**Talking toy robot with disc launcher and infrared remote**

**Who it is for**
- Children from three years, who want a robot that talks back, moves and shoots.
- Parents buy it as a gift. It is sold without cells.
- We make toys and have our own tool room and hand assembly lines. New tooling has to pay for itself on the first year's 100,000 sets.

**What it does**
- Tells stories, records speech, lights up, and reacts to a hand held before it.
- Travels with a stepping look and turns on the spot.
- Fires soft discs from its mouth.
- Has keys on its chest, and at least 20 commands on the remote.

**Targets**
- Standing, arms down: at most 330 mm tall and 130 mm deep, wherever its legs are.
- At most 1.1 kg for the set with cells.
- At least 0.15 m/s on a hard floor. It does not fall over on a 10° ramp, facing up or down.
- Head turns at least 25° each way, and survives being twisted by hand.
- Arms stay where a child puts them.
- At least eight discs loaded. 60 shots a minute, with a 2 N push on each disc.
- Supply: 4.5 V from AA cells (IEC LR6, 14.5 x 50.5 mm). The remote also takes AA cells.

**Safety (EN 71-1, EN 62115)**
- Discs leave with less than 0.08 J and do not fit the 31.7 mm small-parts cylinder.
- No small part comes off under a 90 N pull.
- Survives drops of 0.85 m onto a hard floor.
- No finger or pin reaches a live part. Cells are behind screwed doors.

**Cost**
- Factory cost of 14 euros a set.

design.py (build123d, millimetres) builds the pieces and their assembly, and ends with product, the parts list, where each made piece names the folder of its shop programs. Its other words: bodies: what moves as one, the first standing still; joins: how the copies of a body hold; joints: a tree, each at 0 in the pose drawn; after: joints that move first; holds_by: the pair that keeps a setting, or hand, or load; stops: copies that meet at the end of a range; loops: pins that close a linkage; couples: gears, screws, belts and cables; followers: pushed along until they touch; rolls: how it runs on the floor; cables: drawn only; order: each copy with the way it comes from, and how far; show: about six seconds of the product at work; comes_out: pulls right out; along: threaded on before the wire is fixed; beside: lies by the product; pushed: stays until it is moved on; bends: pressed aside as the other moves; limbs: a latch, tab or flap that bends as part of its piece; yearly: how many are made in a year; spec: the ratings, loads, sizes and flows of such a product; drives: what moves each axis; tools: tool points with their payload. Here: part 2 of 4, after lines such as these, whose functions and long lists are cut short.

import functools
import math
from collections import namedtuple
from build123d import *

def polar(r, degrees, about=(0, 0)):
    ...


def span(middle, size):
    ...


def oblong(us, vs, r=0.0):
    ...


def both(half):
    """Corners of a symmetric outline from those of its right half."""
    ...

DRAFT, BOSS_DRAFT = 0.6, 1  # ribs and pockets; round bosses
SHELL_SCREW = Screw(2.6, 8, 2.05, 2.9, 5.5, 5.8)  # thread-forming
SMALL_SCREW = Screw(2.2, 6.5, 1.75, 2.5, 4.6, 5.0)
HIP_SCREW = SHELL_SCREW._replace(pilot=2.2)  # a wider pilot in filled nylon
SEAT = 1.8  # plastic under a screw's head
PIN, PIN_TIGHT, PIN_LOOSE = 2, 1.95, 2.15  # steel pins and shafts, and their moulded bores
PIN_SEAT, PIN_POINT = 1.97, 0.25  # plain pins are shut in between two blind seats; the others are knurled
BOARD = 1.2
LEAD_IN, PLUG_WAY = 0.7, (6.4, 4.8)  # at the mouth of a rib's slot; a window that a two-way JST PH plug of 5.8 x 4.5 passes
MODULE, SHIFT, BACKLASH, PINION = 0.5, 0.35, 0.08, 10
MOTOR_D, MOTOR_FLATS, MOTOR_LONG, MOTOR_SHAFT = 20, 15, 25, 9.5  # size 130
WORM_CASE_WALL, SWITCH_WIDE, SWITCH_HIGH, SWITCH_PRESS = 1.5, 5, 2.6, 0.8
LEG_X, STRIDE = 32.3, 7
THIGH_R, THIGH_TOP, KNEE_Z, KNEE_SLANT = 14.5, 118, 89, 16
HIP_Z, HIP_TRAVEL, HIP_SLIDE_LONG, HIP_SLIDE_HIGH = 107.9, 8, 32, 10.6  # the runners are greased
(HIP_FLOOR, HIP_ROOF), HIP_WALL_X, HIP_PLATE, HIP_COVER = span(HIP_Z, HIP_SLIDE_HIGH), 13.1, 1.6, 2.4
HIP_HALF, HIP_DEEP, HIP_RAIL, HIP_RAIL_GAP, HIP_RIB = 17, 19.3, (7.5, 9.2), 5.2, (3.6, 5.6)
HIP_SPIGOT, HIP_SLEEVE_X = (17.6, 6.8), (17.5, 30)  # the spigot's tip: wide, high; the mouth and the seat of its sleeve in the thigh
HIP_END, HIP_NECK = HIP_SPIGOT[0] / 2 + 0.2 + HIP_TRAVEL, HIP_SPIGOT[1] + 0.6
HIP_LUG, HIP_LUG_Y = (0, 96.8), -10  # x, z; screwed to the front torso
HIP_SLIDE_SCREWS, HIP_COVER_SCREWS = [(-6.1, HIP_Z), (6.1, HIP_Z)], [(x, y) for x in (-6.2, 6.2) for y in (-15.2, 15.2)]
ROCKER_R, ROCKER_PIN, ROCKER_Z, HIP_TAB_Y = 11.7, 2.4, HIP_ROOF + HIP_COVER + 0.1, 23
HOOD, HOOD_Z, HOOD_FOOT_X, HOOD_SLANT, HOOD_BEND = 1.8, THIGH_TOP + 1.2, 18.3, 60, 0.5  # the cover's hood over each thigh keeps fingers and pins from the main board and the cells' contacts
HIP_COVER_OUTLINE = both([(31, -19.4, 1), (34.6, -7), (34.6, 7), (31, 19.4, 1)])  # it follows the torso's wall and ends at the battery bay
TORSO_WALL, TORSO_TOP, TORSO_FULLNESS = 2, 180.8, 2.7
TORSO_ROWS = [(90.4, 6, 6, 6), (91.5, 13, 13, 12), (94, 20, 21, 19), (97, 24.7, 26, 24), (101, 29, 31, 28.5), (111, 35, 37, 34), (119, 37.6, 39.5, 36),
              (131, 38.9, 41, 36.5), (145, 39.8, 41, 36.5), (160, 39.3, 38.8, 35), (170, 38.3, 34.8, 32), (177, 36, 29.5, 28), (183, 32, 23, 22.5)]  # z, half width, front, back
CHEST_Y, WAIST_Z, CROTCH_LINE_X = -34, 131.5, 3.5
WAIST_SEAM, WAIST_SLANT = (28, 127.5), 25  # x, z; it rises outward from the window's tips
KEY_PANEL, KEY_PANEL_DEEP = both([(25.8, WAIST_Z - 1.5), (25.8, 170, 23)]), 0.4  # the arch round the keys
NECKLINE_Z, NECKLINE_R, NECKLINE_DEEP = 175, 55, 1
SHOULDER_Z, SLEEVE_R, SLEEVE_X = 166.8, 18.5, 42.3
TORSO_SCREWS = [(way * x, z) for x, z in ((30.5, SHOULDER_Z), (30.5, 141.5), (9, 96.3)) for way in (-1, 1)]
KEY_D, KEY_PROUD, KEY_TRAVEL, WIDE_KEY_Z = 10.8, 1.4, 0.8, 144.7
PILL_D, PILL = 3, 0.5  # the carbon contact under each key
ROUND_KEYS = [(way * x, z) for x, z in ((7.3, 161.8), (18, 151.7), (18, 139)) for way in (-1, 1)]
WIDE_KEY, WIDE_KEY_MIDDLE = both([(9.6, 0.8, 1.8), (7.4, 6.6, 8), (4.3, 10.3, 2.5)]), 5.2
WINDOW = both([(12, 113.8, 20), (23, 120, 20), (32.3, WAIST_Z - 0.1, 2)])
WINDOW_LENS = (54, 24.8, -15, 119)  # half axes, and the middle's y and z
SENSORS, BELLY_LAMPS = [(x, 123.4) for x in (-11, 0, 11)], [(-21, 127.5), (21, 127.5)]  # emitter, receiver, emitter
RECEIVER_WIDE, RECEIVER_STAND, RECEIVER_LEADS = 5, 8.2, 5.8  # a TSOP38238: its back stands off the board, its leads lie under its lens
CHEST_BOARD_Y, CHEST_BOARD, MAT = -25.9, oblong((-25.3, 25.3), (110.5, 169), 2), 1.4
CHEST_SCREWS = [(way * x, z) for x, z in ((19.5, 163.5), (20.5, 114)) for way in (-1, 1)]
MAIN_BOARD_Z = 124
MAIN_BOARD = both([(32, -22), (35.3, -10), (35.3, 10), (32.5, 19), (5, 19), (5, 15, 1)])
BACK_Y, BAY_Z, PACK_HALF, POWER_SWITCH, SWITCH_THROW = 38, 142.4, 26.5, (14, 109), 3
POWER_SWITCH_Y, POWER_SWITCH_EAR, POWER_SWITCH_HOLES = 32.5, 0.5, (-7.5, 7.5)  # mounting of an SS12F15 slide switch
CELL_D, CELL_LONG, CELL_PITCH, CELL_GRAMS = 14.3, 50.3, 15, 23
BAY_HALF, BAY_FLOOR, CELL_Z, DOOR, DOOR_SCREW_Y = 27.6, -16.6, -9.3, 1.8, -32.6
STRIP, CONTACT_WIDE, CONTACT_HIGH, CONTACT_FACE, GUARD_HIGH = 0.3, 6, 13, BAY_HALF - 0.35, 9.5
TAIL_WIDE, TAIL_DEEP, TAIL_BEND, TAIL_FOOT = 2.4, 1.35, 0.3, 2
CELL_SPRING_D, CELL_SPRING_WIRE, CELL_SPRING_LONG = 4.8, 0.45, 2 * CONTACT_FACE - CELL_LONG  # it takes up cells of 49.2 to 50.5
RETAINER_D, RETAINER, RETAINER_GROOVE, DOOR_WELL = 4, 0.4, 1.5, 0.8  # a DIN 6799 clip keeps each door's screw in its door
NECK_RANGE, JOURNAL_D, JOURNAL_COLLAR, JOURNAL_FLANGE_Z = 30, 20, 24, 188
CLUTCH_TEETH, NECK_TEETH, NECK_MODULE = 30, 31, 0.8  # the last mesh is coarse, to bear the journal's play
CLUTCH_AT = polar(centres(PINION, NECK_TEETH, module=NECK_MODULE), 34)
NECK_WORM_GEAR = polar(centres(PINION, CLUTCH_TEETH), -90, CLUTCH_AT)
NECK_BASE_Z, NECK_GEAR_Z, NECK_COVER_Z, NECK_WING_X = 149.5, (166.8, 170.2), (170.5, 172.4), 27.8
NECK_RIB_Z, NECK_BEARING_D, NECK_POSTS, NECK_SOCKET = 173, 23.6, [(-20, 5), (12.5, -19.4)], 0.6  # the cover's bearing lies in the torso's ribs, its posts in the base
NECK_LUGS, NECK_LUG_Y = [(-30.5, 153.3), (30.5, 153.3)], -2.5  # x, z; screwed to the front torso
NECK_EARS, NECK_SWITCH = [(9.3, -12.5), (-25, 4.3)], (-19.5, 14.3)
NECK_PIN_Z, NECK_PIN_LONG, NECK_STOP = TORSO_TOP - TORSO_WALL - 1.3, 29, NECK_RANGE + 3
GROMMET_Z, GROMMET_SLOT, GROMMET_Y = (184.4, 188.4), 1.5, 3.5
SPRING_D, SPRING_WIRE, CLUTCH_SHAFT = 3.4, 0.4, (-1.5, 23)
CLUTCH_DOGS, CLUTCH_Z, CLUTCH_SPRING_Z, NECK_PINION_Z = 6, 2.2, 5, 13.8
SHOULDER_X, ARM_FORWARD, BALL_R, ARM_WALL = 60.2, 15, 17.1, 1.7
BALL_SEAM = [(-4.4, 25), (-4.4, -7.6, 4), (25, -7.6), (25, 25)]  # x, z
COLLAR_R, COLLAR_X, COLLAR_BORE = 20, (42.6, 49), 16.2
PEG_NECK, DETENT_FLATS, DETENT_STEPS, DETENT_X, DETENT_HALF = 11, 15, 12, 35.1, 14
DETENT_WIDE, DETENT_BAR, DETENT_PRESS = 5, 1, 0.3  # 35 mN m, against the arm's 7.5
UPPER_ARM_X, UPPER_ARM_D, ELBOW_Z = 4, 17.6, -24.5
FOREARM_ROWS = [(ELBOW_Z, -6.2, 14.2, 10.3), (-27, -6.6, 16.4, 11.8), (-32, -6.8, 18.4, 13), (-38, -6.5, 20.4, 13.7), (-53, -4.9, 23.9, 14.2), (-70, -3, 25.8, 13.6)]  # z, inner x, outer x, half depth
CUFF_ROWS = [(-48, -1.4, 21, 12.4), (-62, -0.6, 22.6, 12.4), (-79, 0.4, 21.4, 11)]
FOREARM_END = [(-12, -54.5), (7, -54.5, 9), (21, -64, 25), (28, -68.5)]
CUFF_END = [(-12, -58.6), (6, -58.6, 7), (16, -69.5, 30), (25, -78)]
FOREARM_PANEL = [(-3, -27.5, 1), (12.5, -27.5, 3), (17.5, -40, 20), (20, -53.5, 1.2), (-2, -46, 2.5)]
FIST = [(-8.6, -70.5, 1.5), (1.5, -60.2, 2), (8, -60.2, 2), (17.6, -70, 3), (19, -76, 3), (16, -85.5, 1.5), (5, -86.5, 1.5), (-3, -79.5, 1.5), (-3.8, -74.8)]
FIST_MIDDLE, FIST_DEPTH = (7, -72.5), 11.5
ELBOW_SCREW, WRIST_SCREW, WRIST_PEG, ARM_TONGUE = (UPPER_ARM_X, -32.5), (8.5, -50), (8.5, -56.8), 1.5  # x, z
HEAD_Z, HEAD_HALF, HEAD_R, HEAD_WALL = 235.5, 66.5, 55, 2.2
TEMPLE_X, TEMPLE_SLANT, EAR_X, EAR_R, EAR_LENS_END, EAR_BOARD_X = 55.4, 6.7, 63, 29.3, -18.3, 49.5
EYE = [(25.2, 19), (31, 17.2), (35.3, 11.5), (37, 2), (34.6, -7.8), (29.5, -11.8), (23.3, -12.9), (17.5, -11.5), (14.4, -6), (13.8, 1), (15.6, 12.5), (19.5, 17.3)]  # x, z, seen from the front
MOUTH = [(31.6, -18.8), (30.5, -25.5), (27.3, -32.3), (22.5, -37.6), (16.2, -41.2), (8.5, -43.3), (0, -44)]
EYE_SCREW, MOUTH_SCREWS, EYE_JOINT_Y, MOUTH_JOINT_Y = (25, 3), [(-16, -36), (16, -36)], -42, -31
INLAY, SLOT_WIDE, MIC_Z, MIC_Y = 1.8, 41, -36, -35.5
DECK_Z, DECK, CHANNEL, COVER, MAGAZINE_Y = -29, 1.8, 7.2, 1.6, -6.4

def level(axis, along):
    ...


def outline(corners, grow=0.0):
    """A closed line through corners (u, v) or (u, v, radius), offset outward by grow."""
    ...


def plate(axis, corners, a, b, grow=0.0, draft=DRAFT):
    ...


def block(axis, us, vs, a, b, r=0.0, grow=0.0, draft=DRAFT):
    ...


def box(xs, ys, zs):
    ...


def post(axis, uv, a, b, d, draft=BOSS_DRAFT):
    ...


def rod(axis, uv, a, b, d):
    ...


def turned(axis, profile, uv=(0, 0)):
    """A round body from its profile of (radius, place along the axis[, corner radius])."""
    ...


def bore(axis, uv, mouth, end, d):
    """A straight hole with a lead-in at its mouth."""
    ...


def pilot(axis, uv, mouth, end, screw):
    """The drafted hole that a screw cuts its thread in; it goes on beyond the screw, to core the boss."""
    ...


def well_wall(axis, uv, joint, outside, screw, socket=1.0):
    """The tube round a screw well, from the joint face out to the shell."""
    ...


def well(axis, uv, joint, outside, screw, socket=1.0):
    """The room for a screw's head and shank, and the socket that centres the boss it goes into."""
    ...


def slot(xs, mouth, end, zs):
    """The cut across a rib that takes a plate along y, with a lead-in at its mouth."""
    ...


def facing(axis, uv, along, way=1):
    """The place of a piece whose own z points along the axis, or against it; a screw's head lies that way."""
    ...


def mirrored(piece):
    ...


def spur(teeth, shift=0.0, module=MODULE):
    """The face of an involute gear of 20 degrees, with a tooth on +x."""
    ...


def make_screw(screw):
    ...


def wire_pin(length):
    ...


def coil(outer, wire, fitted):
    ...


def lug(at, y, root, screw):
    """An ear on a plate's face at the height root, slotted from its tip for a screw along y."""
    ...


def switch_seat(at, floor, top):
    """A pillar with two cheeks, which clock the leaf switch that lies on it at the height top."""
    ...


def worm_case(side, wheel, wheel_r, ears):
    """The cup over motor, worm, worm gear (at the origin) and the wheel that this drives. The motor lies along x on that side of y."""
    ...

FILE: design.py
# ---- Hips
def make_hip_slide():
    """A runner, and a spigot that takes the leg's side load in the thigh's sleeve; the screws only draw it home."""
    inside, outside, tip = HIP_RAIL[1] + 0.15, HIP_WALL_X - 0.15, HIP_SLEEVE_X[1]
    with BuildPart() as slide:
        add(block("x", span(0, HIP_SPIGOT[0]), span(HIP_Z, HIP_SPIGOT[1]), tip, outside, 1))
        chamfer(slide.edges().group_by(Axis.X)[-1], 0.4)
        add(block("x", span(0, HIP_SLIDE_LONG), span(HIP_Z, HIP_SLIDE_HIGH - 0.2), inside, outside, 1, draft=0))
        add(turned("z", [(0, HIP_ROOF - 1), (ROCKER_PIN / 2 - 0.05, HIP_ROOF - 1), (ROCKER_PIN / 2 - 0.05, ROCKER_Z + 2.4, 0.4), (0, ROCKER_Z + 2.4)], (ROCKER_R, 0)))
        add(block("x", span(0, PLUG_WAY[0]), span(HIP_Z, PLUG_WAY[1]), tip, inside, 0.6), mode=Mode.SUBTRACT)  # motor lead
        add([pilot("x", at, tip, tip - 6.5, SMALL_SCREW) for at in HIP_SLIDE_SCREWS], mode=Mode.SUBTRACT)
        add([block("x", span(y, 2.6), span(z, 3.4), tip - 6.5, inside, 1) for y, z in HIP_SLIDE_SCREWS], mode=Mode.SUBTRACT)
        add([block("x", span(y, 5), span(HIP_Z, 5), outside - 2, inside, 1) for y in (-11.8, 11.8)], mode=Mode.SUBTRACT)
    return slide.part


def make_hip_frame():
    """With its cover it forms a T-slot for each slide."""
    bottom, lip = HIP_FLOOR - HIP_PLATE, HIP_Z - HIP_NECK / 2
    tray = both([(HIP_WALL_X + 1.5, -HIP_TAB_Y, 0.6), (HIP_HALF, -HIP_DEEP - 0.6), (HIP_HALF, HIP_DEEP + 0.6), (HIP_WALL_X + 1.5, HIP_TAB_Y, 0.6)])
    with BuildPart() as frame:
        add([plate("z", tray, lip, bottom, draft=0), block("z", span(0, 2 * HIP_RIB[0] - 0.6), span(0, 2 * HIP_TAB_Y + 3), HIP_FLOOR, bottom, 1.2, draft=0)])  # its ends lie in and between the torso's ribs
        add(box(span(0, 2 * HIP_WALL_X), (-30, 30), (HIP_FLOOR, HIP_ROOF)), mode=Mode.SUBTRACT)
        add([box((way * HIP_WALL_X, way * HIP_HALF), (end * HIP_END, end * (HIP_DEEP + 0.6)), (lip, lip + 2.4)) for way in (-1, 1) for end in (-1, 1)])  # stops
        add([block("z", span(x, HIP_SCREW.boss), sorted((math.copysign(HIP_DEEP, y), y - math.copysign(3, y))), HIP_ROOF, HIP_FLOOR, 1) for x, y in HIP_COVER_SCREWS])
        add([block("z", (-5, 5), (end * (HIP_DEEP - 2), end * (HIP_DEEP - 0.4)), HIP_ROOF, HIP_FLOOR) for end in (-1, 1)])
        add([block("z", [way * x for x in HIP_RAIL], span(0, 2 * HIP_TAB_Y - 1), HIP_Z - HIP_RAIL_GAP / 2, HIP_FLOOR) for way in (-1, 1)])
        add([block("z", span(0, 2 * HIP_RAIL[0] + 1), span(y, 1.4), HIP_FLOOR + 2, HIP_FLOOR) for y in (-6, 0, 6)])  # ribs
        add(lug(HIP_LUG, HIP_LUG_Y, bottom, SHELL_SCREW))
        add([pilot("z", at, HIP_ROOF, HIP_FLOOR, HIP_SCREW) for at in HIP_COVER_SCREWS], mode=Mode.SUBTRACT)
    return frame.part


def make_hip_cover():
    top, crest, mitre = HIP_ROOF + HIP_COVER, HOOD_Z + HOOD, HOOD * math.tan(math.radians(HOOD_SLANT / 2))
    crest_x = HOOD_FOOT_X + (crest - top) / math.tan(math.radians(HOOD_SLANT))
    profile = both([(HOOD_FOOT_X, top, HOOD_BEND), (crest_x, crest, HOOD + HOOD_BEND), (LEG_X + THIGH_R, crest), (LEG_X + THIGH_R, HOOD_Z), (crest_x + mitre, HOOD_Z, HOOD_BEND),
                    (HOOD_FOOT_X + mitre, top - HOOD, HOOD + HOOD_BEND), (HIP_HALF, top - HOOD), (HIP_HALF, HIP_ROOF)])
    with BuildPart() as cover:
        add(plate("z", HIP_COVER_OUTLINE, crest, HIP_ROOF))
        add(plate("y", profile, -HIP_TAB_Y, HIP_TAB_Y, draft=0), mode=Mode.INTERSECT)
        add([box(span(x, TAIL_WIDE + 2), (end * (HIP_DEEP - 0.2), end * HIP_TAB_Y), (HIP_ROOF, top)) for x in cell_places(3) for end in (-1, 1)], mode=Mode.SUBTRACT)  # room for the contacts' tails, either way round
        for way in (-1, 1):
            add(block("z", (way * (HIP_WALL_X + 0.05), way * (HIP_HALF - 0.2)), span(0, 2 * HIP_DEEP - 2.6), HIP_Z + HIP_NECK / 2, HIP_ROOF))
            add(block("z", [way * (x - 0.1) for x in HIP_RAIL], span(0, 23.6), HIP_Z + HIP_RAIL_GAP / 2, HIP_ROOF))
        add([post("z", (0, 0), ROCKER_Z + 2.2, top, SMALL_SCREW.boss - 0.1), post("z", (0, 0), HIP_ROOF - 3, HIP_ROOF, SMALL_SCREW.boss)])
        add(pilot("z", (0, 0), ROCKER_Z + 2.2, HIP_ROOF - 3, SMALL_SCREW._replace(pilot=1.85)), mode=Mode.SUBTRACT)
        add([block("z", span(x, ROCKER_PIN + 0.3), span(0, 2 * HIP_TRAVEL + 4), HIP_ROOF, top, 1, draft=0) for x in (-ROCKER_R, ROCKER_R)], mode=Mode.SUBTRACT)
        add([block("z", span(0, PLUG_WAY[0]), span(y, PLUG_WAY[1]), HIP_ROOF, top, 0.6, draft=0) for y in (-9, 9)], mode=Mode.SUBTRACT)  # motor leads
        add([rod("z", at, HIP_ROOF, top, HIP_SCREW.clear) for at in HIP_COVER_SCREWS], mode=Mode.SUBTRACT)
    return cover.part


def make_rocker():
    with BuildPart() as rocker:
        with BuildSketch():
            SlotOverall(35, 6.4)
            Circle(4.6)
            Circle(SMALL_SCREW.boss / 2 + 0.1, mode=Mode.SUBTRACT)
            with Locations((-ROCKER_R - 1.3, 0), (ROCKER_R + 1.3, 0)):
                SlotOverall(6, ROCKER_PIN + 0.1, mode=Mode.SUBTRACT)
        extrude(amount=2)
    return rocker.part


# ---- Battery bays
def door_corners(cells):
    half, end = cells * CELL_PITCH / 2 + 1.3, BAY_HALF + 1.1
    return both([(4.5, DOOR_SCREW_Y - 4, 2), (4.5, -end), (half, -end, 1), (half, end, 1)])


def door_tabs(cells):
    return [span(x, 4.6) for x in (-19, 19)] if cells > 2 else [span(0, 6)]


def cell_places(cells):
    return [(k - (cells - 1) / 2) * CELL_PITCH for k in range(cells)]


def cell_ends(cells):
    """Each cell's place, and the end of the bay that its plus points to."""
    return [(x, -(-1) ** k) for k, x in enumerate(cell_places(cells))]


def bay_walls(cells):
    inside = oblong(span(0, cells * CELL_PITCH + 0.2), span(0, 2 * BAY_HALF))
    return [plate("z", inside, BAY_FLOOR - 1.6, 1, 1.3), plate("z", door_corners(cells), -DOOR - 1.6, 1, 1.5, 0), post("z", (0, DOOR_SCREW_Y), -9, 1, SMALL_SCREW.boss)]


def bay_room(cells):
    with BuildPart() as room:
        add(block("z", span(0, cells * CELL_PITCH + 0.2), span(0, 2 * BAY_HALF), BAY_FLOOR, 1))
        add([block("z", span(x + CELL_PITCH / 2, 1.1), (-18, 18), BAY_FLOOR + 4.5, BAY_FLOOR) for x in cell_places(cells)[:-1]], mode=Mode.SUBTRACT)
        add([block("z", span(x + way * (CONTACT_WIDE / 2 + 1.1), 1.6), (end * (CONTACT_FACE - 0.65), end * (BAY_HALF + 1)), BAY_FLOOR + GUARD_HIGH, BAY_FLOOR)
             for x, end in cell_ends(cells) for way in (-1, 1)], mode=Mode.SUBTRACT)  # only a cell's plus button reaches between them
        add([plate("z", door_corners(cells), -DOOR, 1, 0.15, 0), rod("z", (0, DOOR_SCREW_Y), -DOOR, -DOOR - RETAINER - 0.15, RETAINER_D + 0.5), pilot("z", (0, DOOR_SCREW_Y), -DOOR - RETAINER, -8, SMALL_SCREW)])
        for tab in door_tabs(cells):
            add([block("z", tab, (BAY_HALF + 1.55, BAY_HALF + 3.3), -2, BAY_FLOOR - 2, grow=0.2), box((tab[0] - 0.2, tab[1] + 0.2), (BAY_HALF - 1, BAY_HALF + 1.25), (-4, 0)),
                 box((tab[0] - 0.2, tab[1] + 0.2), (BAY_HALF, BAY_HALF + 2), (-4, -2))])
        add([box(span(x, TAIL_WIDE + 0.2), (way * BAY_HALF, way * (CONTACT_FACE - 0.2)), (BAY_FLOOR - 2, BAY_FLOOR)) for x in cell_places(cells) for way in (-1, 1)])  # the contacts' tails
    return room.part


def bay_door(cells):
    with BuildPart() as door:
        add(plate("z", door_corners(cells), -DOOR, 0, draft=0))
        for tab in door_tabs(cells):
            add(plate("x", [(BAY_HALF - 0.8, -DOOR), (BAY_HALF + 1.1, -DOOR), (BAY_HALF + 1.1, -2.15), (BAY_HALF + 2.7, -2.3), (BAY_HALF + 2.7, -3.3), (BAY_HALF - 0.8, -3.3)], *tab, draft=0))
        add(turned("z", [(0, -DOOR), (SMALL_SCREW.clear / 2 - 0.1, -DOOR), (SMALL_SCREW.clear / 2 - 0.1, -DOOR_WELL), (2.4, -DOOR_WELL), (2.4, 0), (0, 0)], (0, DOOR_SCREW_Y)), mode=Mode.SUBTRACT)
    return door.part


def make_battery_door():
    return bay_door(3)


def make_remote_door():
    return bay_door(2)


def make_door_screw():
    """Grooved just behind the door, which it lifts as it is undone."""
    groove = DOOR_WELL - DOOR, DOOR_WELL - DOOR - RETAINER - 0.04
    with BuildPart() as screw:
        add(make_screw(SMALL_SCREW))
        add(rod("z", (0, 0), *groove, 2 * SMALL_SCREW.d) - rod("z", (0, 0), *groove, RETAINER_GROOVE), mode=Mode.SUBTRACT)
    return screw.part


def make_retainer():
    with BuildPart() as clip:
        with BuildSketch():
            Circle(RETAINER_D / 2)
            Circle(RETAINER_GROOVE / 2, mode=Mode.SUBTRACT)
            Rectangle(RETAINER_D, 1.28, align=(Align.MIN, Align.CENTER), mode=Mode.SUBTRACT)
        extrude(amount=RETAINER)
    return clip.part


def contact_corners(cells, tail):
    """A tongue for each cell, bridged above the guard ribs: y = 0 stands on the bay's floor."""
    half, neck, corners = CONTACT_WIDE / 2, TAIL_WIDE / 2, []
    for x in cell_places(cells):
        corners += [(x - half, GUARD_HIGH + 0.5, 0.5), (x - half, 0, 0.3), (x - neck, 0), (x - neck, -tail), (x + neck, -tail), (x + neck, 0), (x + half, 0, 0.3), (x + half, GUARD_HIGH + 0.5, 0.5)]
    return [*corners[1:-1], (corners[-1][0], CONTACT_HIGH, 0.5), (corners[0][0], CONTACT_HIGH, 0.5)]


def contact_strip(cells):
    """Its tails are bent over behind the bay's floor."""
    outer, inner = ([polar(r, -90 - 45 * k, (-TAIL_DEEP, STRIP + TAIL_BEND)) for k in range(3)] for r in (TAIL_BEND + STRIP, TAIL_BEND))
    tips = [polar(TAIL_FOOT, 90, side[2]) for side in (outer, inner)]
    tail = Wire([Edge.make_three_point_arc(*outer), Edge.make_line(outer[2], tips[0]), Edge.make_line(*tips), Edge.make_line(tips[1], inner[2]), Edge.make_three_point_arc(*inner), Edge.make_line(inner[0], outer[0])])
    with BuildPart() as contact:
        add(plate("z", contact_corners(cells, TAIL_DEEP), 0, STRIP, draft=0))
        for x in cell_places(cells):
            extrude(Face(level("x", x - TAIL_WIDE / 2) * tail), TAIL_WIDE, dir=(1, 0, 0))
    return contact.part


def make_end_contact():
    return contact_strip(1)


def make_link_contact():
    return contact_strip(2)


def make_cell_spring():
    return coil(CELL_SPRING_D, CELL_SPRING_WIRE, CELL_SPRING_LONG)


def make_cell():
    with BuildPart() as cell:
        add(turned("z", [(0, 0), (CELL_D / 2, 0, 0.5), (CELL_D / 2, CELL_LONG - 1.2, 0.5), (2.55, CELL_LONG - 1.2), (2.55, CELL_LONG), (0, CELL_LONG)]))
    return cell.part


def cell_place(x, way):
    return facing("y", (x, CELL_Z), way * (CONTACT_FACE - CELL_LONG), way)


def contact_place(x, end):
    return Location(Plane((x, end * (CONTACT_FACE + STRIP), BAY_FLOOR), x_dir=(end, 0, 0), z_dir=(0, -end, 0)))


ROBOT_BAY = Location(Plane((0, BACK_Y, BAY_Z), x_dir=(-1, 0, 0), z_dir=(0, 1, 0)))


# ---- Torso
def evenly(rows, count):
    """Rows at even steps, on curves that pass through the given ones and never overshoot them."""
    steps = [math.hypot(b[0] - a[0], max(abs(v - u) for u, v in zip(a[1:], b[1:]))) for a, b in zip(rows, rows[1:])]
    rates = [[(v - u) / h for u, v in zip(a, b)] for a, b, h in zip(rows, rows[1:], steps)]
    slopes = [rates[0], *([2 * p * q / (p + q) if p * q > 0 else 0 for p, q in zip(a, b)] for a, b in zip(rates, rates[1:])), rates[-1]]
    out = []
    for i in range(count):
        s, k = i * sum(steps) / (count - 1), 0
        while k < len(steps) - 1 and s > steps[k]:
            s, k = s - steps[k], k + 1
        t, h = s / steps[k], steps[k]
        out.append([(1 + 2 * t) * (1 - t) ** 2 * a + t * (1 - t) ** 2 * h * p + t * t * (3 - 2 * t) * b + t * t * (t - 1) * h * q for a, b, p, q in zip(rows[k], rows[k + 1], slopes[k], slopes[k + 1])])
    return out


def half_section(z, x0, x1, depth, fullness):
    """Half a superellipse on the seam y = 0, which it leaves with draft."""
    middle, half, lean = (x0 + x1) / 2, (x1 - x0) / 2, 0.026 * abs(depth)
    spots = []
    for k in range(13):
        u, v = polar(1, 15 * k)
        r = (abs(u) ** fullness + abs(v) ** fullness) ** (-1 / fullness)
        spots.append(Vector(middle + (half - lean * r * v) * r * u, depth * r * v if 0 < k < 12 else 0, z))
    ways = [Vector(-lean, way * depth, 0) * (math.pi / 12) for way in (1, -1)]
    return Wire([Edge.make_spline(spots, ways, parameters=list(range(13)), scale=False), Edge.make_line(spots[-1], spots[0])])


@functools.cache
def torso_skin(side, wall=0.0):
    """side: -1 the front, 1 the back."""
    rows, inset = [(z, half, back if side > 0 else front) for z, half, front, back in TORSO_ROWS], []
    for k, (z, half, depth) in enumerate(rows):
        before, after = rows[max(k - 1, 0)], rows[min(k + 1, len(rows) - 1)]
        slant = math.atan2(after[1] + after[2] - before[1] - before[2], 2 * (after[0] - before[0]))
        inset.append((z + wall * math.sin(slant), half - wall * math.cos(slant), depth - wall * math.cos(slant)))
    with BuildPart() as skin:
        add(Solid.make_loft([half_section(z, -half, half, side * depth, TORSO_FULLNESS) for z, half, depth in evenly(inset, 24)]))
        add([block("y", (-60, 60), (TORSO_TOP - wall, 200), 0, side * 50), block("y", (-30, 30), (80, TORSO_ROWS[0][0] + 0.2 + wall), -side, side * 30, draft=1.5)], mode=Mode.SUBTRACT)
        if side < 0:
            add(plate("x", [(CHEST_Y, WAIST_Z + 0.6), (CHEST_Y, 190), (-50, 190), (-50, 101)], -50, 50, wall, 0), mode=Mode.SUBTRACT)
    return skin.part


def sleeves(side, wall=0.0):
    with BuildPart() as pair:
        add([turned("x", [(0, way * 25), (10 - wall, way * 25), (SLEEVE_R - wall, way * (34 + wall / 2), 4 - wall), (SLEEVE_R - wall, way * 45), (0, way * 45)], (0, SHOULDER_Z)) for way in (-1, 1)])
        add(block("y", span(0, 2 * (SLEEVE_X - wall)), (100, 200), 0, side * 30, draft=-DRAFT), mode=Mode.INTERSECT)
    return pair.part


def thigh_way(x):
    """The room that a thigh sweeps."""
    r, dome = THIGH_R + 0.9, THIGH_TOP - THIGH_R
    ends = [turned("z", [(0, 80), (r, 80), (r, dome + r, r - 0.8), (0, dome + r)], (x, y)) for y in (-HIP_TRAVEL, HIP_TRAVEL)]
    return [*ends, plate("y", [(x - r, 80), (x + r, 80), (x + r, dome + r, r - 0.8), (x - r, dome + r, r - 0.8)], -HIP_TRAVEL, HIP_TRAVEL, draft=0),
            *(block("y", span(math.copysign(HIP_SLEEVE_X[0] + 1.7, x), 8), span(HIP_Z, 12), 0, y, draft=-DRAFT) for y in (-20.5, 20.5))]


def torso_ribs(side):
    """What both halves have: they seat the hips, the main board, the neck drive and the detents."""
    far, across, board = side * 45, (-45, 45), MAIN_BOARD_Z + BOARD / 2
    ribs = [block("y", (-14.5, 14.5), (NECK_RIB_Z, NECK_RIB_Z + 1.4), 0, far)]
    for way in (-1, 1):
        hips = block("y", [way * x for x in HIP_RIB], (85, 106.2), side * (HIP_DEEP + 0.7), far)
        ribs += [hips - slot(across, side * (HIP_DEEP + 0.7), side * (HIP_TAB_Y + 0.1), (HIP_FLOOR - HIP_PLATE - 0.05, HIP_FLOOR + 0.1))]
        neck = block("y", (way * NECK_WING_X, way * (NECK_WING_X + 1.3)), (141.5, NECK_BASE_Z + 3), side * 3, far)
        ribs += [neck - slot(across, side * 3, side * 8.1, (NECK_BASE_Z - 1.65, NECK_BASE_Z + 0.1))]
        stop = block("y", (way * 9.4, way * 11.6), (NECK_RIB_Z + 0.7, TORSO_TOP), side * 3, far)
        ribs += [stop - box((0, way * 30), (side * PIN / 2, -side * 20), (170, 190)).rotate(Axis.Z, way * side * NECK_STOP)]
        ribs += [block("y", (way * 32.3, way * 45), span(board + z, 1.2), 0, far) - slot(across, 0, side * 5, span(board, BOARD + 0.3)) for z in (-1.43, 1.43)]
        ribs += [block("y", (way * 30.5, way * (DETENT_X - 0.3)), span(SHOULDER_Z, 1.2), side * 1.5, far), block("y", (way * 30.5, way * 45), span(SHOULDER_Z, 1.2), side * (DETENT_HALF - 1.4), far)]
    return ribs


def journal_bearing(top):
    return post("z", (0, 0), NECK_GEAR_Z[1], top, JOURNAL_D + 0.05)


def torso_openings():
    neck = [journal_bearing(190), rod("z", (0, 0), NECK_COVER_Z[0], NECK_RIB_Z + 2.2, NECK_BEARING_D + 0.15)]
    return [*neck, *(rod("x", (0, SHOULDER_Z), way * 39, way * 45, PEG_NECK + 0.25) for way in (-1, 1))]


def wide_key_corners(way):
    return [(c[0], WIDE_KEY_Z + way * c[1], *c[2:]) for c in WIDE_KEY]


def make_front_torso():
    seam = WAIST_SEAM, polar(18, WAIST_SLANT, WAIST_SEAM)
    with BuildPart() as room:
        add([torso_skin(-1, TORSO_WALL), sleeves(-1, TORSO_WALL)])
        add(torso_ribs(-1), mode=Mode.SUBTRACT)
        add([post("y", at, 0, -45, SHELL_SCREW.boss) for at in TORSO_SCREWS] + [post("y", at, CHEST_BOARD_Y, -45, SMALL_SCREW.boss) for at in CHEST_SCREWS], mode=Mode.SUBTRACT)
        add([post("y", HIP_LUG, HIP_LUG_Y, -45, SHELL_SCREW.boss), *(post("y", at, NECK_LUG_Y, -45, SMALL_SCREW.boss) for at in NECK_LUGS)], mode=Mode.SUBTRACT)
        add([block("y", span(x, 1.2), span(MAIN_BOARD_Z, 4), MAIN_BOARD[0][1] - 0.1, -45) for x in (-29.8, 29.8)], mode=Mode.SUBTRACT)  # before the main board
        add([post("y", at, CHEST_BOARD_Y - MAT, -45, 2) for at in ((-23, 145.3), (23, 145.3), (0, 167))], mode=Mode.SUBTRACT)  # on the key mat
    with BuildPart() as lines:
        waist = [(x, z + up) for up, ends in ((-0.3, seam), (0.3, seam[::-1])) for x, z in ends]
        add([plate("y", [(way * x, z) for x, z in waist], -45, 0, draft=0) for way in (-1, 1)] + [box(span(x, 0.6), (-45, -8), (80, 120)) for x in (-CROTCH_LINE_X, CROTCH_LINE_X)])
        add(torso_skin(-1, 0.4), mode=Mode.SUBTRACT)
    with BuildPart() as shell:
        add([torso_skin(-1), sleeves(-1)])
        add(lines.part, mode=Mode.SUBTRACT)
        add([plate("y", KEY_PANEL, CHEST_Y + KEY_PANEL_DEEP, -45, draft=3), post("y", (0, NECKLINE_Z + NECKLINE_R), -15, -45, 2 * NECKLINE_R) - Pos(0, NECKLINE_DEEP, 0.1) * torso_skin(-1)], mode=Mode.SUBTRACT)
        add(room.part, mode=Mode.SUBTRACT)
        for x in (-LEG_X, LEG_X):
            add(thigh_way(x), mode=Mode.SUBTRACT)
        add(torso_openings(), mode=Mode.SUBTRACT)
        add([rod("y", at, -30, -40, KEY_D + 0.4) for at in ROUND_KEYS] + [plate("y", wide_key_corners(way), -30, -40, 0.2, 0) for way in (-1, 1)], mode=Mode.SUBTRACT)
        add(plate("y", WINDOW, -45, -27.2, 0.05), mode=Mode.SUBTRACT)
        add([pilot("y", at, 0, -16 if at[1] < 100 else -21, SHELL_SCREW) for at in TORSO_SCREWS] + [pilot("y", at, CHEST_BOARD_Y, -32, SMALL_SCREW) for at in CHEST_SCREWS], mode=Mode.SUBTRACT)
        add([pilot("y", HIP_LUG, HIP_LUG_Y, -19, SHELL_SCREW), *(pilot("y", at, NECK_LUG_Y, -17, SMALL_SCREW) for at in NECK_LUGS)], mode=Mode.SUBTRACT)
    return shell.part


def make_rear_torso():
    bottom, top = BAY_Z + DOOR_SCREW_Y - 7, BAY_Z + BAY_HALF + 5.2
    x, z = POWER_SWITCH
    with BuildPart() as room:
        add([torso_skin(1, TORSO_WALL), sleeves(1, TORSO_WALL), block("y", span(0, 2 * PACK_HALF), (bottom, 125), BACK_Y - TORSO_WALL, 5, 7, -TORSO_WALL)])
        add([ROBOT_BAY * wall for wall in bay_walls(3)], mode=Mode.SUBTRACT)
        add(torso_ribs(1), mode=Mode.SUBTRACT)
        add([well_wall("y", at, 0, 45, SHELL_SCREW) for at in TORSO_SCREWS], mode=Mode.SUBTRACT)
        add([post("y", (x + hole, z), POWER_SWITCH_Y, BACK_Y, SMALL_SCREW.boss) for hole in POWER_SWITCH_HOLES], mode=Mode.SUBTRACT)
    with BuildPart() as shell:
        add([torso_skin(1), sleeves(1), block("y", span(0, 2 * PACK_HALF), (bottom, top), BACK_Y, 8, 7)])
        add([post("y", at, 21.5, 12, SHELL_SCREW.well + 2.7) for at in TORSO_SCREWS[4:]])
        add(room.part, mode=Mode.SUBTRACT)
        add([rod("y", at, 0, -1, SHELL_SCREW.well + 2.4) for at in TORSO_SCREWS[:4]])
        for leg in (-LEG_X, LEG_X):
            add(thigh_way(leg), mode=Mode.SUBTRACT)
        add(torso_openings(), mode=Mode.SUBTRACT)
        add(ROBOT_BAY * bay_room(3), mode=Mode.SUBTRACT)
        add([well("y", at, 0, 45, SHELL_SCREW, at[1] > 100) for at in TORSO_SCREWS], mode=Mode.SUBTRACT)
        add([box(span(x, SWITCH_THROW + 3.6), (BACK_Y - TORSO_WALL, BACK_Y), span(z, 3.5)), *(pilot("y", (x + hole, z), POWER_SWITCH_Y, BACK_Y - 1, SMALL_SCREW) for hole in POWER_SWITCH_HOLES)], mode=Mode.SUBTRACT)
    return shell.part


def make_power_switch():
    with BuildPart() as switch:
        with BuildSketch():
            SlotOverall(19.5, 5.7)
            with Locations(*((x, 0) for x in POWER_SWITCH_HOLES)):
                Circle(1.15, mode=Mode.SUBTRACT)
        extrude(amount=-POWER_SWITCH_EAR)
        add([box((-5.3, 5.3), span(0, 5.7), (-5, 0)), *(box(span(x, 1.2), span(0, 0.4), (-8, -5)) for x in (-3, 0, 3))])
        add([box((-4.1, 4.1), (-2.1, 2.1), (-2.5, -POWER_SWITCH_EAR)), box((-3.1, 3.1), (-1.6, 1.6), (-POWER_SWITCH_EAR, 0))], mode=Mode.SUBTRACT)
    return switch.part


def make_power_slider():
    with BuildPart() as slider:
        add([box((-2.55, 2.55), (-2.05, 2.05), (-2.45, -0.55)), box((-1.5, 1.5), (-1.5, 1.5), (-0.55, 7))])
    return slider.part


def key_cap(corners, middle, flange):
    """Origin on the back of the chest's wall; the cap points along +z."""
    top = TORSO_WALL + KEY_PROUD
    with BuildPart() as key:
        add(plate("z", corners, top, -0.05, -0.04) if corners else post("z", middle, top, -0.05, KEY_D - 0.08))
        fillet(key.edges().group_by(Axis.Z)[-1], 0.8)
        add(flange)
        add(plate("z", corners, top - 1.5, -1.1, -1.4) if corners else post("z", middle, top - 1.5, -1.1, KEY_D - 2.8), mode=Mode.SUBTRACT)
        add(post("z", middle, -1.05, top - 1.5, 2.6))
    return key.part


def make_round_key():
    return key_cap(None, (0, 0), rod("z", (0, 0), -0.05, -1.05, KEY_D + 1.6))


def make_wide_key():
    return key_cap(WIDE_KEY, (0, WIDE_KEY_MIDDLE), plate("z", [(x, max(y, 1), r) for x, y, r in WIDE_KEY], -0.05, -1.05, 0.8, 0))


def key_spots():
    return ROUND_KEYS + [(0, WIDE_KEY_Z + way * WIDE_KEY_MIDDLE) for way in (1, -1)]


def make_pill():
    with BuildPart() as pill:
        Cylinder(PILL_D / 2, PILL, align=(Align.CENTER, Align.CENTER, Align.MIN))
    return pill.part


def mat_spots():
    return [(x, z - WIDE_KEY_Z) for x, z in key_spots()]


def chest_pills():
    return [facing("y", at, -KEY_TRAVEL, -1) for at in mat_spots()]


def make_key_mat():
    """Origin on the board, between the wide keys. Each plunger stands on a thin cone, its spring, and ends in a carbon pill."""
    base, key, tip = -MAT, CHEST_Y + TORSO_WALL + 1.05 - CHEST_BOARD_Y, -KEY_TRAVEL - PILL / 2
    with BuildPart() as mat:
        add(block("y", (-24.8, 24.8), (-11.5, 23.9), 0, base, 2, draft=0))
        add([turned("y", [(0, base), (4.6, base), (2.4, base - 1.5), (2.2, key), (0, key)], at) for at in mat_spots()])
        add([turned("y", [(1.8, tip), (1.8, base - 1.35), (4, base + 0.15), (4.2, 0), (0, 0), (0, tip)], at) for at in mat_spots()], mode=Mode.SUBTRACT)
        add([place * make_pill() for place in chest_pills()], mode=Mode.SUBTRACT)
        add([rod("y", (x, z - WIDE_KEY_Z), 0, base, SMALL_SCREW.boss + 0.2) for x, z in CHEST_SCREWS[:2]], mode=Mode.SUBTRACT)
    return mat.part


def ovoid(a, b, at=(0, 0, 0), start=0, sweep=360):
    """An ellipsoid round x, from this angle off +y."""
    arc = Edge.make_ellipse(a, b, start_angle=0, end_angle=180)
    half = Face(Wire([arc, Edge.make_line(arc @ 1, arc @ 0)]))
    return Solid.revolve(half.rotate(Axis.X, start), sweep, Axis.X).translate(at)


def make_belly_window():
    a, b, y, z = WINDOW_LENS
    with BuildPart() as room:
        add(plate("y", WINDOW, -45, CHEST_BOARD_Y, -1.6))
        add(ovoid(a - 1.6, b - 1.6, (0, y, z), 90, 180), mode=Mode.INTERSECT)
    with BuildPart() as window:
        add(plate("y", WINDOW, -45, CHEST_BOARD_Y, -0.1))
        add(ovoid(a, b, (0, y, z), 90, 180), mode=Mode.INTERSECT)
        add([block("y", (-12, 12), (WAIST_Z - 1, WAIST_Z + 1.2), CHEST_Y + TORSO_WALL + 0.05, CHEST_BOARD_Y), block("y", (-5, 5), (112.7, 114.6), -34.6, CHEST_BOARD_Y)])  # behind the shell
        add(room.part, mode=Mode.SUBTRACT)
        add([rod("y", at, -30, -45, 6.3) for at in SENSORS], mode=Mode.SUBTRACT)
    return window.part


def make_baffle():
    """A tube over each gesture emitter, and between them a cradle that holds the receiver in the window's middle hole."""
    z, front, back, emitters = SENSORS[0][1], CHEST_BOARD_Y - 5.5, CHEST_BOARD_Y - RECEIVER_STAND, SENSORS[::2]
    with BuildPart() as baffle:
        add([block("y", (-16, 16), span(z, 9), front, CHEST_BOARD_Y, 1.5), block("y", span(0, RECEIVER_WIDE + 2.6), span(z - 0.7, 6), back - 1.6, front, 0.5)])
        add([turned("y", [(0, front), (3.8, front), (3.7, -36), (3.05, -36), (3, -38.4), (0, -38.4)], at) for at in emitters])
        add([block("y", span(x, 8 if x else 11), span(z, 6.6), front + 1.3, CHEST_BOARD_Y, 0.5) for x in (-10.8, 0, 10.8)], mode=Mode.SUBTRACT)
        add([block("y", span(0, RECEIVER_WIDE + 0.1), span(z, 9), back, -40), block("y", span(0, RECEIVER_WIDE), span(z - 0.7, 3.6), back + 1.2, front + 1.3, 0.5)], mode=Mode.SUBTRACT)
        add([post("y", at, -40, front + 1.3, 3.8) for at in emitters], mode=Mode.SUBTRACT)
    return baffle.part


def make_receiver():
    """Origin on the board, under its lens."""
    face, bend = RECEIVER_STAND + 2.8, RECEIVER_STAND + 1
    lead = [(-4, bend), (0.2 - RECEIVER_LEADS, bend), (0.2 - RECEIVER_LEADS, 0), (-0.2 - RECEIVER_LEADS, 0), (-0.2 - RECEIVER_LEADS, bend + 0.4, 0.6), (-4, bend + 0.4)]
    with BuildPart() as receiver:
        add([box(span(0, RECEIVER_WIDE), (-4.45, 2.5), (RECEIVER_STAND, face)), turned("z", [(0, face), (2, face), (2, face + 2, 1.9), (0, face + 2)])])
        add([plate("x", lead, *span(x, 0.5), draft=0) for x in (-2.54, 0, 2.54)])
    return receiver.part


def bare_board(corners, holes=()):
    with BuildPart() as board:
        add(plate("z", corners, 0, BOARD, draft=0))
        if holes:
            with Locations(*holes):
                Cylinder(SMALL_SCREW.clear / 2, 3 * BOARD, mode=Mode.SUBTRACT)
    return board.part


def make_chest_board():
    return bare_board(CHEST_BOARD, CHEST_SCREWS)


def make_main_board():
    return bare_board(MAIN_BOARD)


# ---- Neck drive: the case's pieces have their origin under the worm gear, on the base
def in_neck_case(at):
    return at[0] - NECK_WORM_GEAR[0], at[1] - NECK_WORM_GEAR[1]

def make_neck_base():
    wing, seat, switch, posts = NECK_LUGS[1][0] + 3.6, MOTOR_FLATS + WORM_CASE_WALL + 0.15, in_neck_case(NECK_SWITCH), [in_neck_case(at) for at in NECK_POSTS]
    corners = [(-27.5, -22.6, 2), (27.5, -22.6, 2), (27.5, -8), (wing, -8, 1), (wing, 8, 1), (27.5, 8), (21, 19.3, 5), (3.4, 19.3, 6), (3.4, 1.2, 1), (-7, 1.2, 1), (-7, 8, 2), (-15.5, 8, 1), (-15.5, 18.7, 1), (-23.5, 18.7, 1), (-27.5, 8), (-wing, 8, 1), (-wing, -8, 1), (-27.5, -8)]
    with BuildPart() as base:
        add(plate("z", [(*in_neck_case(c), *c[2:]) for c in corners], -1.6, 0, draft=0))
        add([rod("z", at, -1.6, -2.8, 4.6) for at in ((0, 0), in_neck_case(CLUTCH_AT))] + [post("z", ear, -6, -1.6, SMALL_SCREW.boss) for ear in NECK_EARS] + [rod("z", at, -1.6, -NECK_SOCKET - SEAT, 6) for at in posts])
        add([switch_seat(switch, 0, seat), *(NECK_CASE.inverse() * lug(at, NECK_LUG_Y, NECK_BASE_Z, SMALL_SCREW) for at in NECK_LUGS)])
        add([bore("z", (0, 0), 0, -1.6, PIN_SEAT), bore("z", in_neck_case(CLUTCH_AT), 0, -1.6, PIN_LOOSE), block("z", span(switch[0], 3.6), span(switch[1], 4.6), seat - 6, -1.6, 1)], mode=Mode.SUBTRACT)
        add([pilot("z", ear, 0, -6, SMALL_SCREW) for ear in NECK_EARS] + [pilot("z", switch, seat, seat - 6, SMALL_SCREW)], mode=Mode.SUBTRACT)
        for at in posts:
            add([bore("z", at, 0, -NECK_SOCKET, SMALL_SCREW.boss + 0.1), rod("z", at, 0, -NECK_SOCKET - SEAT, SMALL_SCREW.clear)], mode=Mode.SUBTRACT)
    return base.part


def make_neck_cover():
    """In the robot's frame. It carries both the journal and the clutch shaft, so that their gears keep their distance."""
    (low, top), foot = NECK_COVER_Z, NECK_BASE_Z - NECK_SOCKET
    corners = [(-23.4, 8.4, 3), (-23.4, 1, 3), (-9, -13, 10), (10.5, -22.8, 3), (16, -22.8, 3), (18, 13.8, 4.5), (-9, 13.8, 8)]
    with BuildPart() as cover:
        add([plate("z", corners, low, top, draft=0), post("z", (0, 0), NECK_RIB_Z + 1.7, top, NECK_BEARING_D), *(post("z", at, foot, low, SMALL_SCREW.boss) for at in NECK_POSTS)])
        add([journal_bearing(NECK_RIB_Z + 2), bore("z", CLUTCH_AT, low, top, PIN_LOOSE)], mode=Mode.SUBTRACT)
        add([pilot("z", at, foot, foot + 8, SMALL_SCREW) for at in NECK_POSTS] + [post("z", at, foot + 9.5, top, 2.2) for at in NECK_POSTS], mode=Mode.SUBTRACT)
    return cover.part


def make_neck_case():
    with BuildPart() as case:
        add(worm_case(-1, in_neck_case(CLUTCH_AT), MODULE * (CLUTCH_TEETH + 2) / 2 + 0.3, NECK_EARS))
        add(rod("z", in_neck_case(CLUTCH_AT), MOTOR_FLATS - 1, MOTOR_FLATS + 3, NECK_MODULE * (PINION + 3)), mode=Mode.SUBTRACT)
    return case.part


def dogs(z, grow):
    """Face teeth with flanks of 45 degrees."""
    tooth = plate("x", [(-1.2 - grow, z), (1.2 + grow, z), (0.5 + grow, z + 0.7 + grow), (-0.5 - grow, z + 0.7 + grow)], 2.9 - 2 * grow, 4.9 + 2 * grow, draft=0)
    return [tooth.rotate(Axis.Z, 360 * k / CLUTCH_DOGS) for k in range(CLUTCH_DOGS)]


def make_clutch_plate():
    with BuildPart() as clutch:
        add([rod("z", (0, 0), 0.1, CLUTCH_Z, 10.6), rod("z", (0, 0), CLUTCH_Z, CLUTCH_Z + 1.2, 4.2), *dogs(CLUTCH_Z, 0)])
        add(bore("z", (0, 0), 0.1, 5, PIN_TIGHT), mode=Mode.SUBTRACT)
    return clutch.part


def make_clutch_gear():
    with BuildPart() as gear:
        extrude(Pos(0, 0, CLUTCH_Z) * spur(CLUTCH_TEETH, -SHIFT), CLUTCH_SPRING_Z - CLUTCH_Z, dir=(0, 0, 1))
        add([*dogs(CLUTCH_Z, 0.03), rod("z", (0, 0), CLUTCH_Z, CLUTCH_Z + 1.3, 4.4), rod("z", (0, 0), 0, 10, PIN_LOOSE)], mode=Mode.SUBTRACT)
    return gear.part


def make_clutch_spring():
    return coil(SPRING_D, SPRING_WIRE, NECK_PINION_Z - CLUTCH_SPRING_Z)


def make_clutch_shaft():
    return wire_pin(CLUTCH_SHAFT[1] - CLUTCH_SHAFT[0])


def make_neck_pinion():
    with BuildPart() as pinion:
        add([rod("z", (0, 0), 0, 1.5, 5), rod("z", (0, 0), 1.5, 3, NECK_MODULE * (PINION + 2))])  # the disc shuts the grease in the case
        extrude(Pos(0, 0, 3) * spur(PINION, SHIFT, NECK_MODULE), 3.8, dir=(0, 0, 1))
        add(bore("z", (0, 0), 0, 7, PIN_TIGHT), mode=Mode.SUBTRACT)
    return pinion.part


def journal_spigot(a, b, grow):
    return post("z", (0, 0), a, b, 17.6 + 2 * grow) & block("z", span(0, 16 + 2 * grow), (-10, 10), a, b)


def make_neck_gear():
    """Flats drive the journal; the neck case under it keeps it on."""
    (low, top), lobe = NECK_GEAR_Z, NECK_SWITCH[1] - 0.15 + SWITCH_PRESS
    with BuildPart() as gear:
        extrude(Pos(0, 0, low) * spur(NECK_TEETH, -SHIFT, NECK_MODULE), top - low, dir=(0, 0, 1))
        add(plate("z", [(1.5, 10), (1, lobe, 0.8), (-1, lobe, 2), (-6.5, 9)], low, top, draft=0))  # presses the centre switch, with a ramp for the blade's tip
        add(journal_spigot(low, top, -0.04), mode=Mode.SUBTRACT)
    return gear.part


def make_neck_journal(pin_hole=True):
    (end, shoulder), collar = NECK_GEAR_Z, TORSO_TOP + 0.05
    with BuildPart() as journal:
        add([journal_spigot(end, shoulder, 0), post("z", (0, 0), shoulder, collar, JOURNAL_D - 0.15), post("z", (0, 0), collar, JOURNAL_FLANGE_Z, JOURNAL_COLLAR)])
        add(block("z", (-17, 17), (-13.5, 13.5), JOURNAL_FLANGE_Z, JOURNAL_FLANGE_Z + 2, 1.5, draft=0))
        add(turned("z", [(0, 160), (6.4, 160), (6.55, shoulder + 1), (7.9, shoulder + 3), (8.05, collar + 1), (9.9, collar + 3.5), (10.05, 195), (0, 195)]), mode=Mode.SUBTRACT)
        if pin_hole:
            add(rod("x", (0, NECK_PIN_Z), -15, 15, PIN_TIGHT), mode=Mode.SUBTRACT)
    return journal.part


def make_neck_pin():
    """Keeps the head on, and ends its turn on the torso's ribs."""
    return wire_pin(NECK_PIN_LONG)


def make_neck_grommet():
    """Its slot is slid over the finished leads, and grips them once it is pressed into the journal."""
    low, top = GROMMET_Z
    with BuildPart() as grommet:
        add(turned("z", [(0, low), (10.2, low, 0.8), (10.2, top), (8, top), (8, low + 2), (0, low + 2)]))
        add(block("z", (-5, 12), span(GROMMET_Y, GROMMET_SLOT), low, top, 0.7, draft=0), mode=Mode.SUBTRACT)
    return grommet.part


# ---- Arms: side is -1 for a front half and 1 for a rear one
def shoulder_half(side):
    stub, seat, neck, end = (x - SHOULDER_X for x in (COLLAR_X[1] + 0.2, COLLAR_X[0], SLEEVE_X - TORSO_WALL - 0.25, DETENT_X))
    inner, r = BALL_R - ARM_WALL, UPPER_ARM_D / 2
    half = lambda edges: Solid.revolve(Face(Plane.XZ * Wire(edges)), -side * 180, Axis.X)
    lines = lambda spots: [Edge.make_line(a, b) for a, b in zip(spots, spots[1:])]
    ball = lambda radius, waist, rest: half([Edge.make_three_point_arc((radius, 0), polar(radius, 45), polar(radius, 102)), *lines([polar(radius, 102), (waist, radius - 0.6), *rest, (radius, 0)])])
    with BuildPart() as room:
        add(ball(inner, stub + ARM_WALL + 1, [(stub + ARM_WALL, COLLAR_BORE / 2 - 1.9), (seat + 1.7, COLLAR_BORE / 2 - 1.9), (seat + 1.5, 3.7), (end, 3.7), (end, 0)]))
        add(turned("z", [(0, -8), (r - ARM_WALL, -8), (r - ARM_WALL, ELBOW_Z - 0.5), (1, ELBOW_Z - 1.3), (0, ELBOW_Z - 1.3)], (UPPER_ARM_X, 0)))
        add(well_wall("y", (0, 0), 0, 20, SMALL_SCREW) if side > 0 else post("y", (0, 0), 0, -20, SMALL_SCREW.boss), mode=Mode.SUBTRACT)
    with BuildPart() as seams:
        add(plate("y", BALL_SEAM, -20, 20, 0.3, 0) - plate("y", BALL_SEAM, -20, 20, -0.3, 0))
        add(ball(BALL_R - 0.35, stub + 0.9, [(stub, 0)]), mode=Mode.SUBTRACT)
    with BuildPart() as shoulder:
        add(ball(BALL_R, stub + 0.9, [(stub, COLLAR_BORE / 2 - 0.1), (seat, COLLAR_BORE / 2 - 0.1), (seat, PEG_NECK / 2), (end, PEG_NECK / 2), (end, 0)]))
        add(seams.part, mode=Mode.SUBTRACT)
        add(plate("x", [polar(DETENT_FLATS / 2 / math.cos(math.pi / DETENT_STEPS), 360 * k / DETENT_STEPS) for k in range(DETENT_STEPS)], neck, end, draft=0))
        add(turned("z", [(0, -8), (r, -8), (r, -18.6), (r - 0.35, -19), (r, -19.4), (r, ELBOW_Z - 2), (1.6, ELBOW_Z - 3), (0, ELBOW_Z - 3)], (UPPER_ARM_X, 0)))
        add(block("y", span(UPPER_ARM_X, 14), (ELBOW_SCREW[1] - 5.5, ELBOW_Z - 1.6), -ARM_TONGUE, ARM_TONGUE, 3, draft=0))  # tongue
        add(block("y", (end + 0.02, 40), (-60, 40), 0, side * 30, draft=-1), mode=Mode.INTERSECT)
        add(room.part, mode=Mode.SUBTRACT)
        add(rod("y", ELBOW_SCREW, -2, 2, SMALL_SCREW.boss + 0.1), mode=Mode.SUBTRACT)
        if side > 0:
            add(rod("y", (0, 0), 0, -1, SMALL_SCREW.well + 2.4))
        add(well("y", (0, 0), 0, 20, SMALL_SCREW) if side > 0 else pilot("y", (0, 0), 0, -15, SMALL_SCREW), mode=Mode.SUBTRACT)
    return shoulder.part


def arm_loft(rows, side, wall=0.0):
    return Solid.make_loft([half_section(z, x0 + wall, x1 - wall, side * (depth - wall), 2.5) for z, x0, x1, depth in evenly(rows, 9)])


def above(line, side, grow=0.0):
    return plate("y", [*line, (line[-1][0], -10), (line[0][0], -10)], 0, side * 20, grow, -1)


def forearm_half(side):
    screws = (ELBOW_SCREW, WRIST_SCREW)
    with BuildPart() as room:
        add(arm_loft(FOREARM_ROWS, side, ARM_WALL))
        add(block("y", (-20, 40), (-51, ELBOW_Z - ARM_WALL), 0, side * 20, draft=-1), mode=Mode.INTERSECT)
        add(arm_loft([(z + 2 * (k == 0), *rest) for k, (z, *rest) in enumerate(CUFF_ROWS)], side, 1.3))
        add([well_wall("y", at, ARM_TONGUE, 20, SMALL_SCREW, 0) if side > 0 else post("y", at, -ARM_TONGUE, -20, SMALL_SCREW.boss + 1.4) for at in screws], mode=Mode.SUBTRACT)
        if side < 0:
            add(post("y", WRIST_PEG, -ARM_TONGUE, -20, PIN), mode=Mode.SUBTRACT)
    with BuildPart() as seam:
        add(plate("y", FOREARM_PANEL, side * 3, side * 20, 0.3, 0))
        add([plate("y", FOREARM_PANEL, side * 3, side * 20, -0.3, 0), arm_loft(FOREARM_ROWS, side, 0.35)], mode=Mode.SUBTRACT)
    with BuildPart() as forearm:
        add(arm_loft(FOREARM_ROWS, side) & above(FOREARM_END, side))
        add(arm_loft(CUFF_ROWS, side) & above(CUFF_END, side))
        add(seam.part, mode=Mode.SUBTRACT)
        add(room.part, mode=Mode.SUBTRACT)
        add(rod("z", (UPPER_ARM_X, 0), ELBOW_Z + 1, ELBOW_Z - 3, UPPER_ARM_D + 0.15), mode=Mode.SUBTRACT)
        if side < 0:
            add([rod("y", at, ARM_TONGUE, -ARM_TONGUE, SMALL_SCREW.boss) for at in screws] + [rod("y", WRIST_PEG, ARM_TONGUE, -ARM_TONGUE, PIN)])  # the peg clocks the fist
        add([well("y", at, ARM_TONGUE, 20, SMALL_SCREW, 0) if side > 0 else pilot("y", at, ARM_TONGUE, -10, SMALL_SCREW) for at in screws], mode=Mode.SUBTRACT)
    return forearm.part


def fist_section(y, size, grow=0.0):
    x, z = FIST_MIDDLE
    return level("y", y) * outline([(x + (c[0] - x) * size, z + (c[1] - z) * size) for c in FIST], grow)


def make_left_fist():
    with BuildPart() as fist:
        add(Solid.make_loft([fist_section(way * y, size) for way, y, size in ((-1, FIST_DEPTH, 0.5), (-1, 6.5, 0.88), (1, 0, 1), (1, 6.5, 0.88), (1, 9, 0.8))], ruled=True))
        add([block("y", span(WRIST_SCREW[0], 9), (-64, WRIST_SCREW[1] + 4.5), 0, side * ARM_TONGUE, 3, draft=-2) for side in (-1, 1)])  # tongue
        add(Solid.make_loft([fist_section(y, size, -1.7) for y, size in ((1.8 - FIST_DEPTH, 0.52), (-5.5, 0.77), (9, 0.8))], ruled=True), mode=Mode.SUBTRACT)  # cored from behind
        add([rod("y", WRIST_SCREW, -2, 2, SMALL_SCREW.boss + 0.1), rod("y", WRIST_PEG, -2, 2, PIN_LOOSE)], mode=Mode.SUBTRACT)
    return fist.part


def make_left_shoulder_front():
    return shoulder_half(-1)


def make_left_shoulder_rear():
    return shoulder_half(1)


def make_right_shoulder_front():
    return mirrored(make_left_shoulder_front())


def make_right_shoulder_rear():
    return mirrored(make_left_shoulder_rear())


def make_left_forearm_front():
    return forearm_half(-1)


def make_left_forearm_rear():
    return forearm_half(1)


def make_right_forearm_front():
    return mirrored(make_left_forearm_front())


def make_right_forearm_rear():
    return mirrored(make_left_forearm_rear())


def make_right_fist():
    return mirrored(make_left_fist())


def make_collar():
    """Cored from the torso's side."""
    thick, r = COLLAR_X[1] - COLLAR_X[0], COLLAR_BORE / 2
    with BuildPart() as collar:
        add(turned("z", [(r + 0.07, 0), (r + 1.7, 0), (r + 1.8, thick - 1.7), (COLLAR_R - 2.3, thick - 1.7), (COLLAR_R - 2.2, 0), (COLLAR_R, 0, 1), (COLLAR_R - 0.1, thick, 1.8), (r, thick)]))
    return collar.part


def make_detent_ring():
    """Its two bars press on the flats of the shoulder's peg."""
    gap = DETENT_FLATS - 2 * DETENT_PRESS
    with BuildPart() as ring:
        add(block("z", span(0, 2 * DETENT_HALF), span(0, gap + 2 * DETENT_BAR), 0, DETENT_WIDE, 2, draft=0))
        add(block("z", span(0, 2 * DETENT_HALF - 5), span(0, gap), 0, DETENT_WIDE, 0.8, draft=0), mode=Mode.SUBTRACT)
        add([Rot(0, 0, turn) * slot((0, DETENT_WIDE), DETENT_HALF, DETENT_HALF - 1.5, span(0, 1.45)).rotate(Axis.Y, -90) for turn in (-90, 90)], mode=Mode.SUBTRACT)  # for the torso's ribs
    return ring.part


# ---- Head: side is -1 for the face and 1 for the back
def head_ovoid(side, wall=0.0):
    return ovoid(HEAD_HALF - wall, HEAD_R - wall, start=90 if side < 0 else -90, sweep=180)


def head_top(grow, rise=0.0, half=HEAD_HALF, r=HEAD_R):
    return ovoid(half + grow, r + grow, (0, 0, rise), 0, 180)


def on_head(x, other):
    """The third coordinate of a point on the head."""
    return math.sqrt(HEAD_R ** 2 * (1 - (x / HEAD_HALF) ** 2) - other ** 2)


def temples():
    lean = 70 * math.tan(math.radians(TEMPLE_SLANT))
    return both([(TEMPLE_X + lean, -70), (TEMPLE_X - lean, 70)])


@functools.cache
def head_skin(side, wall=0.0):
    with BuildPart() as skin:
        add(head_ovoid(side, wall))
        add(plate("y", temples(), 0, side * 60, -wall, -DRAFT), mode=Mode.INTERSECT)
        add(rod("x", (0, 0), -70, 70, 2 * (EAR_R - 0.5 - wall)) & block("y", span(0, 2 * EAR_X - 0.2), (-40, EAR_LENS_END), 0, side * 30, 0, -wall, -DRAFT))  # under the ears
    return skin.part


def funnel(curves, apex, axis, a, b):
    """A cone from the apex through these curves, between two places along the axis."""
    k, apex = "xyz".index(axis), Vector(apex)
    through = lambda p, at: apex + (Vector(p) - apex) * ((at - tuple(apex)[k]) / (p[k] - tuple(apex)[k]))
    return Solid.make_loft([Wire([Edge.make_spline([through(p, at) for p in curve], periodic=len(curves) == 1) for curve in curves]) for at in (a, b)], ruled=True)


def on_face(spots, middle, half, grow):
    grown = [[m + (v - m) * (1 + grow / h) for v, m, h in zip(spot, middle, half)] for spot in spots]
    return [(x, -on_head(x, z), z) for x, z in grown]


def eye_funnel(way, grow=0.0):
    return funnel([on_face([(way * x, z) for x, z in EYE], (way * EYE_SCREW[0], EYE_SCREW[1]), (11.6, 16), grow)], (way * 17, 40, 3), "y", -58, -32)


def mouth_funnel(grow=0.0):
    lip = [(MOUTH[0][0] * k / 3, MOUTH[0][1]) for k in range(-3, 4)]
    return funnel([on_face(curve, (0, -31.4), (31.6, 12.6), grow) for curve in (both(MOUTH), lip)], (0, 15, -21), "y", -58, -22)


def disc_slot(grow=0.0):
    return block("y", span(0, SLOT_WIDE), span(DECK_Z + 3.5, 8), -34, -56, 0.6, grow)
